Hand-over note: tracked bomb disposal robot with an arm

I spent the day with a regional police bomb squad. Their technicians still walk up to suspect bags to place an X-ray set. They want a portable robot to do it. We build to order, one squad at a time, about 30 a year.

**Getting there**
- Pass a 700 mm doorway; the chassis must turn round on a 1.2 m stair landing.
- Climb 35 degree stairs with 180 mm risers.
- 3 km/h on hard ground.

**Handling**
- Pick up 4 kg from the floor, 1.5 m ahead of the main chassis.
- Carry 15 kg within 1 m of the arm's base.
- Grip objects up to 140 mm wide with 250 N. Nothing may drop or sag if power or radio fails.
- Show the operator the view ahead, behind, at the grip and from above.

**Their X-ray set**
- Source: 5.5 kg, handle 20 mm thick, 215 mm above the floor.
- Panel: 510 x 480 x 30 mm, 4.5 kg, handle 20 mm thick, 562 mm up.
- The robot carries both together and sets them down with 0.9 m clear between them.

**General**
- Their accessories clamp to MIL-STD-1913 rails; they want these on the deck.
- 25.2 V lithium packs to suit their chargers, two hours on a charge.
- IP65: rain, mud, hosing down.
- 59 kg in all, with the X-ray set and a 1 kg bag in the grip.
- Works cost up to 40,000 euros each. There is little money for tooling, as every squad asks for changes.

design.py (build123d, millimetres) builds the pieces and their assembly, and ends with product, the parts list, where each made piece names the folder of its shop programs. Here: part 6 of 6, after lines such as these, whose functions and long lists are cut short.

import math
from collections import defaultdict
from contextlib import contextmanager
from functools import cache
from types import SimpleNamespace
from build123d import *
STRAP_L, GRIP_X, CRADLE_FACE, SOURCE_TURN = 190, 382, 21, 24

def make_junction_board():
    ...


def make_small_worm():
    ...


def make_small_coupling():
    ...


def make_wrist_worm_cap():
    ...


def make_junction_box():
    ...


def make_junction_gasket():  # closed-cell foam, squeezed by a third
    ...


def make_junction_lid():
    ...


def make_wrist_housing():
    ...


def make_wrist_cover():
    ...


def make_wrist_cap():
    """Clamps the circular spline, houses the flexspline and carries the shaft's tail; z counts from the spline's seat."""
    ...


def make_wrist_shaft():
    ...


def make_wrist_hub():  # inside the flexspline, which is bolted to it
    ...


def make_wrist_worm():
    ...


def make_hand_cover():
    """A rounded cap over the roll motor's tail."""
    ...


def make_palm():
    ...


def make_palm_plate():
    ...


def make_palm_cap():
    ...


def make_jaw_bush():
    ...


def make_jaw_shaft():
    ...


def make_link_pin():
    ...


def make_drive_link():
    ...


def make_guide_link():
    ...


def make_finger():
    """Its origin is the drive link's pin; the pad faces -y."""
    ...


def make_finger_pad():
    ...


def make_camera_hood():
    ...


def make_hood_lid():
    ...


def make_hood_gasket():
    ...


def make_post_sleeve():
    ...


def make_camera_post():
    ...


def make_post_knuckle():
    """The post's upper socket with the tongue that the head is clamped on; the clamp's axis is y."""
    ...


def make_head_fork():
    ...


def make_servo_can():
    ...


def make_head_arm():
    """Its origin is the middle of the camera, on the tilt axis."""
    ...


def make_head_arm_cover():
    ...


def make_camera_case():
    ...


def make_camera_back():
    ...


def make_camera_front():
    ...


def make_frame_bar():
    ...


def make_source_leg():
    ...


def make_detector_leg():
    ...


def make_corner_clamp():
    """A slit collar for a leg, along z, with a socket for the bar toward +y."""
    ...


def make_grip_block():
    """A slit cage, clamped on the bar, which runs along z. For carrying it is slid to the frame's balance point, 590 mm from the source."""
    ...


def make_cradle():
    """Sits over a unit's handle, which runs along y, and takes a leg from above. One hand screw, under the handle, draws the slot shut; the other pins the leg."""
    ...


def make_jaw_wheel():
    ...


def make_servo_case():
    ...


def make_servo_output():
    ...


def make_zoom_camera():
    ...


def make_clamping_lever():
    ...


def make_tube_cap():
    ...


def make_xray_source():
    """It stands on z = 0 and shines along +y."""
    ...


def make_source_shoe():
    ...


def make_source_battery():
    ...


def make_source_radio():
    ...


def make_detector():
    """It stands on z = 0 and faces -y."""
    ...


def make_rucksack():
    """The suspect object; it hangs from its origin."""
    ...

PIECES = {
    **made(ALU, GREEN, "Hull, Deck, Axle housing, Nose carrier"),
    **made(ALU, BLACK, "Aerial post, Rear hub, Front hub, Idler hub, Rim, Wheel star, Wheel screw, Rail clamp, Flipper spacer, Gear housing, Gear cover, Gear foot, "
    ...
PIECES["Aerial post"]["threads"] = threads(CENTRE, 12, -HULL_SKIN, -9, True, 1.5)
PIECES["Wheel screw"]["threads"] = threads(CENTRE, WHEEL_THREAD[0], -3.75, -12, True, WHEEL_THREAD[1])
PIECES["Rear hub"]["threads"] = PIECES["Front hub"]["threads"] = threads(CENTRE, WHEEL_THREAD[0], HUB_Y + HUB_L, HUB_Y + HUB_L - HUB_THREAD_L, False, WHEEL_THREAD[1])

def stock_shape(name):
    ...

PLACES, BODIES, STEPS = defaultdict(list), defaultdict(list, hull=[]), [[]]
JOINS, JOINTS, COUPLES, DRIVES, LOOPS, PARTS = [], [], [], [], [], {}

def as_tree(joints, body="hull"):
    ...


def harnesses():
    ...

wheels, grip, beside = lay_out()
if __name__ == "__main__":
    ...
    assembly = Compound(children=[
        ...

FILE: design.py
        *[place * stock_shape("Cap screw M3x30") for place in PLACES["Cap screw M3x30"]],  # Cap screw M3x30
        *[place * make_palm() for place in PLACES["Palm"]],  # Palm
        *[place * stock_shape("Dowel 5x32") for place in PLACES["Dowel 5x32"]],  # Dowel 5x32
        *[place * stock_shape("Bearing 608 outer") for place in PLACES["Bearing 608 outer"]],  # Bearing 608 outer
        *[place * stock_shape("Bearing 608 inner") for place in PLACES["Bearing 608 inner"]],  # Bearing 608 inner
        *[place * stock_shape("Bearing shim") for place in PLACES["Bearing shim"]],  # Bearing shim
        *[place * stock_shape("Thrust bearing") for place in PLACES["Thrust bearing"]],  # Thrust bearing
        *[place * stock_shape("Thrust bearing washer") for place in PLACES["Thrust bearing washer"]],  # Thrust bearing washer
        *[place * make_jaw_shaft() for place in PLACES["Jaw shaft"]],  # Jaw shaft
        *[place * make_jaw_wheel() for place in PLACES["Jaw wheel"]],  # Jaw wheel
        *[place * make_palm_plate() for place in PLACES["Palm plate"]],  # Palm plate
        *[place * make_jaw_bush() for place in PLACES["Jaw bush"]],  # Jaw bush
        *[place * stock_shape("O-ring 14x1.2") for place in PLACES["O-ring 14x1.2"]],  # O-ring 14x1.2
        *[place * make_small_worm() for place in PLACES["Small worm"]],  # Small worm
        *[place * make_palm_cap() for place in PLACES["Palm cap"]],  # Palm cap
        *[place * stock_shape("Key 2x10") for place in PLACES["Key 2x10"]],  # Key 2x10
        *[place * make_small_coupling() for place in PLACES["Small coupling"]],  # Small coupling
        *[place * make_link_pin() for place in PLACES["Link pin"]],  # Link pin
        *[place * make_drive_link() for place in PLACES["Drive link"]],  # Drive link
        *[place * make_guide_link() for place in PLACES["Guide link"]],  # Guide link
        *[place * make_finger() for place in PLACES["Finger"]],  # Finger
        *[place * make_finger_pad() for place in PLACES["Finger pad"]],  # Finger pad
        *[place * stock_shape("Link washer") for place in PLACES["Link washer"]],  # Link washer
        *[place * stock_shape("Cap screw M4x16") for place in PLACES["Cap screw M4x16"]],  # Cap screw M4x16
        *[place * make_hood_gasket() for place in PLACES["Hood gasket"]],  # Hood gasket
        *[place * make_camera_hood() for place in PLACES["Camera hood"]],  # Camera hood
        *[place * stock_shape("Gripper camera") for place in PLACES["Gripper camera"]],  # Gripper camera
        *[place * stock_shape("Gripper lamp") for place in PLACES["Gripper lamp"]],  # Gripper lamp
        *[place * make_hood_lid() for place in PLACES["Hood lid"]],  # Hood lid
        *[place * stock_shape("Button screw M3x8") for place in PLACES["Button screw M3x8"]],  # Button screw M3x8
        *[place * make_hand_cover() for place in PLACES["Hand cover"]],  # Hand cover
        *[place * make_wrist_shaft() for place in PLACES["Wrist shaft"]],  # Wrist shaft
        *[place * make_wrist_cover() for place in PLACES["Wrist cover"]],  # Wrist cover
        *[place * stock_shape("Shaft seal 24x32") for place in PLACES["Shaft seal 24x32"]],  # Shaft seal 24x32
        *[place * stock_shape("Bearing 6904 outer") for place in PLACES["Bearing 6904 outer"]],  # Bearing 6904 outer
        *[place * stock_shape("Bearing 6904 inner") for place in PLACES["Bearing 6904 inner"]],  # Bearing 6904 inner
        *[place * stock_shape("Wave generator 17x100") for place in PLACES["Wave generator 17x100"]],  # Wave generator 17x100
        *[place * stock_shape("Bearing 6702 outer") for place in PLACES["Bearing 6702 outer"]],  # Bearing 6702 outer
        *[place * stock_shape("Bearing 6702 inner") for place in PLACES["Bearing 6702 inner"]],  # Bearing 6702 inner
        *[place * stock_shape("Worm wheel 44") for place in PLACES["Worm wheel 44"]],  # Worm wheel 44
        *[place * make_wrist_housing() for place in PLACES["Wrist housing"]],  # Wrist housing
        *[place * stock_shape("Bearing 698 outer") for place in PLACES["Bearing 698 outer"]],  # Bearing 698 outer
        *[place * stock_shape("Bearing 698 inner") for place in PLACES["Bearing 698 inner"]],  # Bearing 698 inner
        *[place * stock_shape("Circular spline 17x100") for place in PLACES["Circular spline 17x100"]],  # Circular spline 17x100
        *[place * make_wrist_hub() for place in PLACES["Wrist hub"]],  # Wrist hub
        *[place * stock_shape("Friction shim 17") for place in PLACES["Friction shim 17"]],  # Friction shim 17
        *[place * stock_shape("Flexspline 17x100") for place in PLACES["Flexspline 17x100"]],  # Flexspline 17x100
        *[place * stock_shape("Cap screw M4x10 high-tensile") for place in PLACES["Cap screw M4x10 high-tensile"]],  # Cap screw M4x10 high-tensile
        *[place * stock_shape("Bearing 6800 outer") for place in PLACES["Bearing 6800 outer"]],  # Bearing 6800 outer
        *[place * stock_shape("Bearing 6800 inner") for place in PLACES["Bearing 6800 inner"]],  # Bearing 6800 inner
        *[place * make_wrist_cap() for place in PLACES["Wrist cap"]],  # Wrist cap
        *[place * stock_shape("Cap screw M3x50 high-tensile") for place in PLACES["Cap screw M3x50 high-tensile"]],  # Cap screw M3x50 high-tensile
        *[place * make_wrist_worm() for place in PLACES["Wrist worm"]],  # Wrist worm
        *[place * make_wrist_worm_cap() for place in PLACES["Wrist worm cap"]],  # Wrist worm cap
        *[place * stock_shape("Button screw M4x6") for place in PLACES["Button screw M4x6"]],  # Button screw M4x6
        *[place * make_junction_box() for place in PLACES["Junction box"]],  # Junction box
        *[place * stock_shape("Button screw M4x16") for place in PLACES["Button screw M4x16"]],  # Button screw M4x16
        *[place * make_junction_board() for place in PLACES["Junction board"]],  # Junction board
        *[place * stock_shape("Gland M8x3") for place in PLACES["Gland M8x3"]],  # Gland M8x3
        *[place * stock_shape("Lock nut M8") for place in PLACES["Lock nut M8"]],  # Lock nut M8
        *[place * stock_shape("Gland M8x2") for place in PLACES["Gland M8x2"]],  # Gland M8x2
        *[place * stock_shape("Elbow lamp") for place in PLACES["Elbow lamp"]],  # Elbow lamp
        *[place * stock_shape("Elbow camera") for place in PLACES["Elbow camera"]],  # Elbow camera
        *[place * make_post_sleeve() for place in PLACES["Post sleeve"]],  # Post sleeve
        *[place * make_camera_post() for place in PLACES["Camera post"]],  # Camera post
        *[place * make_post_knuckle() for place in PLACES["Post knuckle"]],  # Post knuckle
        *[place * make_head_fork() for place in PLACES["Head fork"]],  # Head fork
        *[place * make_servo_case() for place in PLACES["Servo case"]],  # Servo case
        *[place * make_servo_output() for place in PLACES["Servo output"]],  # Servo output
        *[place * make_servo_can() for place in PLACES["Servo can"]],  # Servo can
        *[place * make_head_arm() for place in PLACES["Head arm"]],  # Head arm
        *[place * stock_shape("Button screw M3x20") for place in PLACES["Button screw M3x20"]],  # Button screw M3x20
        *[place * make_camera_case() for place in PLACES["Camera case"]],  # Camera case
        *[place * make_zoom_camera() for place in PLACES["Zoom camera"]],  # Zoom camera
        *[place * make_camera_front() for place in PLACES["Camera front"]],  # Camera front
        *[place * stock_shape("Zoom glass") for place in PLACES["Zoom glass"]],  # Zoom glass
        *[place * make_camera_back() for place in PLACES["Camera back"]],  # Camera back
        *[place * make_head_arm_cover() for place in PLACES["Head arm cover"]],  # Head arm cover
        *[place * stock_shape("Button screw M3x6") for place in PLACES["Button screw M3x6"]],  # Button screw M3x6
        *[place * stock_shape("Hand knob M8x40") for place in PLACES["Hand knob M8x40"]],  # Hand knob M8x40
        *[place * make_junction_gasket() for place in PLACES["Junction gasket"]],  # Junction gasket
        *[place * make_junction_lid() for place in PLACES["Junction lid"]],  # Junction lid
        *[place * make_rucksack() for place in PLACES["Rucksack"]],  # Rucksack
        *[place * make_xray_source() for place in PLACES["Xray source"]],  # Xray source
        *[place * make_source_shoe() for place in PLACES["Source shoe"]],  # Source shoe
        *[place * make_source_battery() for place in PLACES["Source battery"]],  # Source battery
        *[place * make_source_radio() for place in PLACES["Source radio"]],  # Source radio
        *[place * make_cradle() for place in PLACES["Cradle"]],  # Cradle
        *[place * make_source_leg() for place in PLACES["Source leg"]],  # Source leg
        *[place * make_tube_cap() for place in PLACES["Tube cap"]],  # Tube cap
        *[place * stock_shape("Hand knob M8x45") for place in PLACES["Hand knob M8x45"]],  # Hand knob M8x45
        *[place * stock_shape("Cap screw M5x35") for place in PLACES["Cap screw M5x35"]],  # Cap screw M5x35
        *[place * make_corner_clamp() for place in PLACES["Corner clamp"]],  # Corner clamp
        *[place * make_clamping_lever() for place in PLACES["Clamping lever"]],  # Clamping lever
        *[place * make_frame_bar() for place in PLACES["Frame bar"]],  # Frame bar
        *[place * make_grip_block() for place in PLACES["Grip block"]],  # Grip block
        *[place * make_detector() for place in PLACES["Detector"]],  # Detector
        *[place * make_detector_leg() for place in PLACES["Detector leg"]],  # Detector leg
        *[place * stock_shape("Cap screw M6x20") for place in PLACES["Cap screw M6x20"]],  # Cap screw M6x20
    ])

    product = {
        "name": "Tracked bomb disposal robot with arm",
        "yearly": 30,
        "pieces": PIECES,
        "bodies": BODIES,
        # "glue" is epoxy on the tubes, retaining compound on couplings and hexagons, contact adhesive on rubber and foam, potting on
        # the arm's socket, and a silicone that peels off on the rest. Machine screws without a lock nut get thread locker, and spigots and lids
        # without a gasket or O-ring a liquid sealant, neither of which is drawn
        "joins": JOINS,

        "joints": as_tree(JOINTS + [{"name": "strap", "type": "cord", "on": "left finger", "moves": "rucksack", "at": grip, "axis": [0, 0, -1], "range": [0, 60],
                                     "holds_by": "load"}]),
        "loops": LOOPS,
        "couples": COUPLES,
        "drives": DRIVES,
        # The load is that at full reach ahead, with the flippers set down; within 1.1 m ahead it is 15 kg, hung from a lowered hand. Against tipping, the controller works out the
        # centre of mass from the joint angles, the slope and the load, which it reads from the elbow's current, and stops any move at which the righting
        # moment would fall under 1.25 times the tipping moment. It counts on the tracks' centre lines and on the axles, or the lowered flippers' tips:
        # 4 kg is then lifted from the floor up to 0.8 m beside the turret, with the upper arm upright, and 1.5 m behind it. The wheels' wider stance,
        # which gives 1.1 m, only counts if at the start the flippers find the floor under their level, as they do when the wheels are on
        "tools": [{"on": "Palm-1", "at": grip, "payload_kg": 4}],
        "rolls": {"along": [1, 0, 0], "wheels": wheels},
        # Rails. The left 25.2 V pack ("Left battery", 25 A fuse) feeds the tracks, and the right one ("Right battery", 15 A fuse) the joints, each through
        # two relays in series on the controller board. Through a diode each, a 2 A fuse and the main switch they give VSW, for the logic, the hull's cameras
        # and the relays' coils: switching it off, or losing the radio link, cuts all drives and drops all brakes. The drivers measure their current, limit
        # each motor to its joint's peak torque, and slow the axes to keep +24T to 21 A, +24H and +24A to 7 A each and to 12 A together.
        #   +24T, 25 A, "Traction supply": traction board, both track motors ("Left motor", "Right motor"), their brakes and encoders ("Left encoder", "Right encoder")
        #   +24H, 7.5 A, "Hull bus": axis board 1, flipper and turret motor with brake and absolute encoder ("Flipper motor", "Turret feed", "Turret motor")
        #   +24A, 7.5 A, "Arm feed", the turret's slip ring, "Turret rotor", "Shoulder bus", "Elbow bus", "Driver bus", "Junction bus": axis board 2 for
        #       shoulder and elbow, 3 for the wrist, 4 for wrist roll ("Roll motor") and for jaws, camera and lamp ("Gripper", and "Jaw motor" behind its slip ring)
        #   +24X, 1 A, on the traction board and each axis board: the brakes, and the gripper's camera and lamp
        #   +24F, 1.5 A, junction board: "Elbow camera", "Elbow lamp", and both servos with their brakes and the zoom camera ("Camera post", "Tilt servo", "Zoom camera")
        #   +12V, 1 A, controller board: "Data radio", "Video radio"; +5V, 1 A, on each board: encoders and CAN
        # Each camera has a relay that puts its signal on the one video pair, which ends at the video radio.
        # The only cord is the rucksack's strap.
        "cables": [{"d": 26, "finish": "#23262d rope", "through": [["left finger", grip, [0, 0, -1]], ["rucksack", [grip[0], grip[1], grip[2] - STRAP_L], [0, 0, -1]]]}],
        "harnesses": harnesses(),
        "beside": beside,
        "order": STEPS[0],
        "show": [{"move": {"shoulder": -22, "elbow": -6, "wrist": -10, "wrist roll": -40, "tilt": 8}, "seconds": 1.5},
                 {"move": {"roll": -450, "flippers": 100, "pan": -17, "turret": -75}, "seconds": 2},
                 {"move": {"shoulder": 20, "elbow": 16, "wrist": 4, "tilt": 0}, "seconds": 1.5},
                 {"move": {"jaws": 40}, "seconds": 1}],
        "spec": {"grams": 59000, "volts": 25.2, "ip": 65, "run_hours": 2, "loads": [{"on": "Palm-1", "newtons": 40, "at": grip}]},
    }
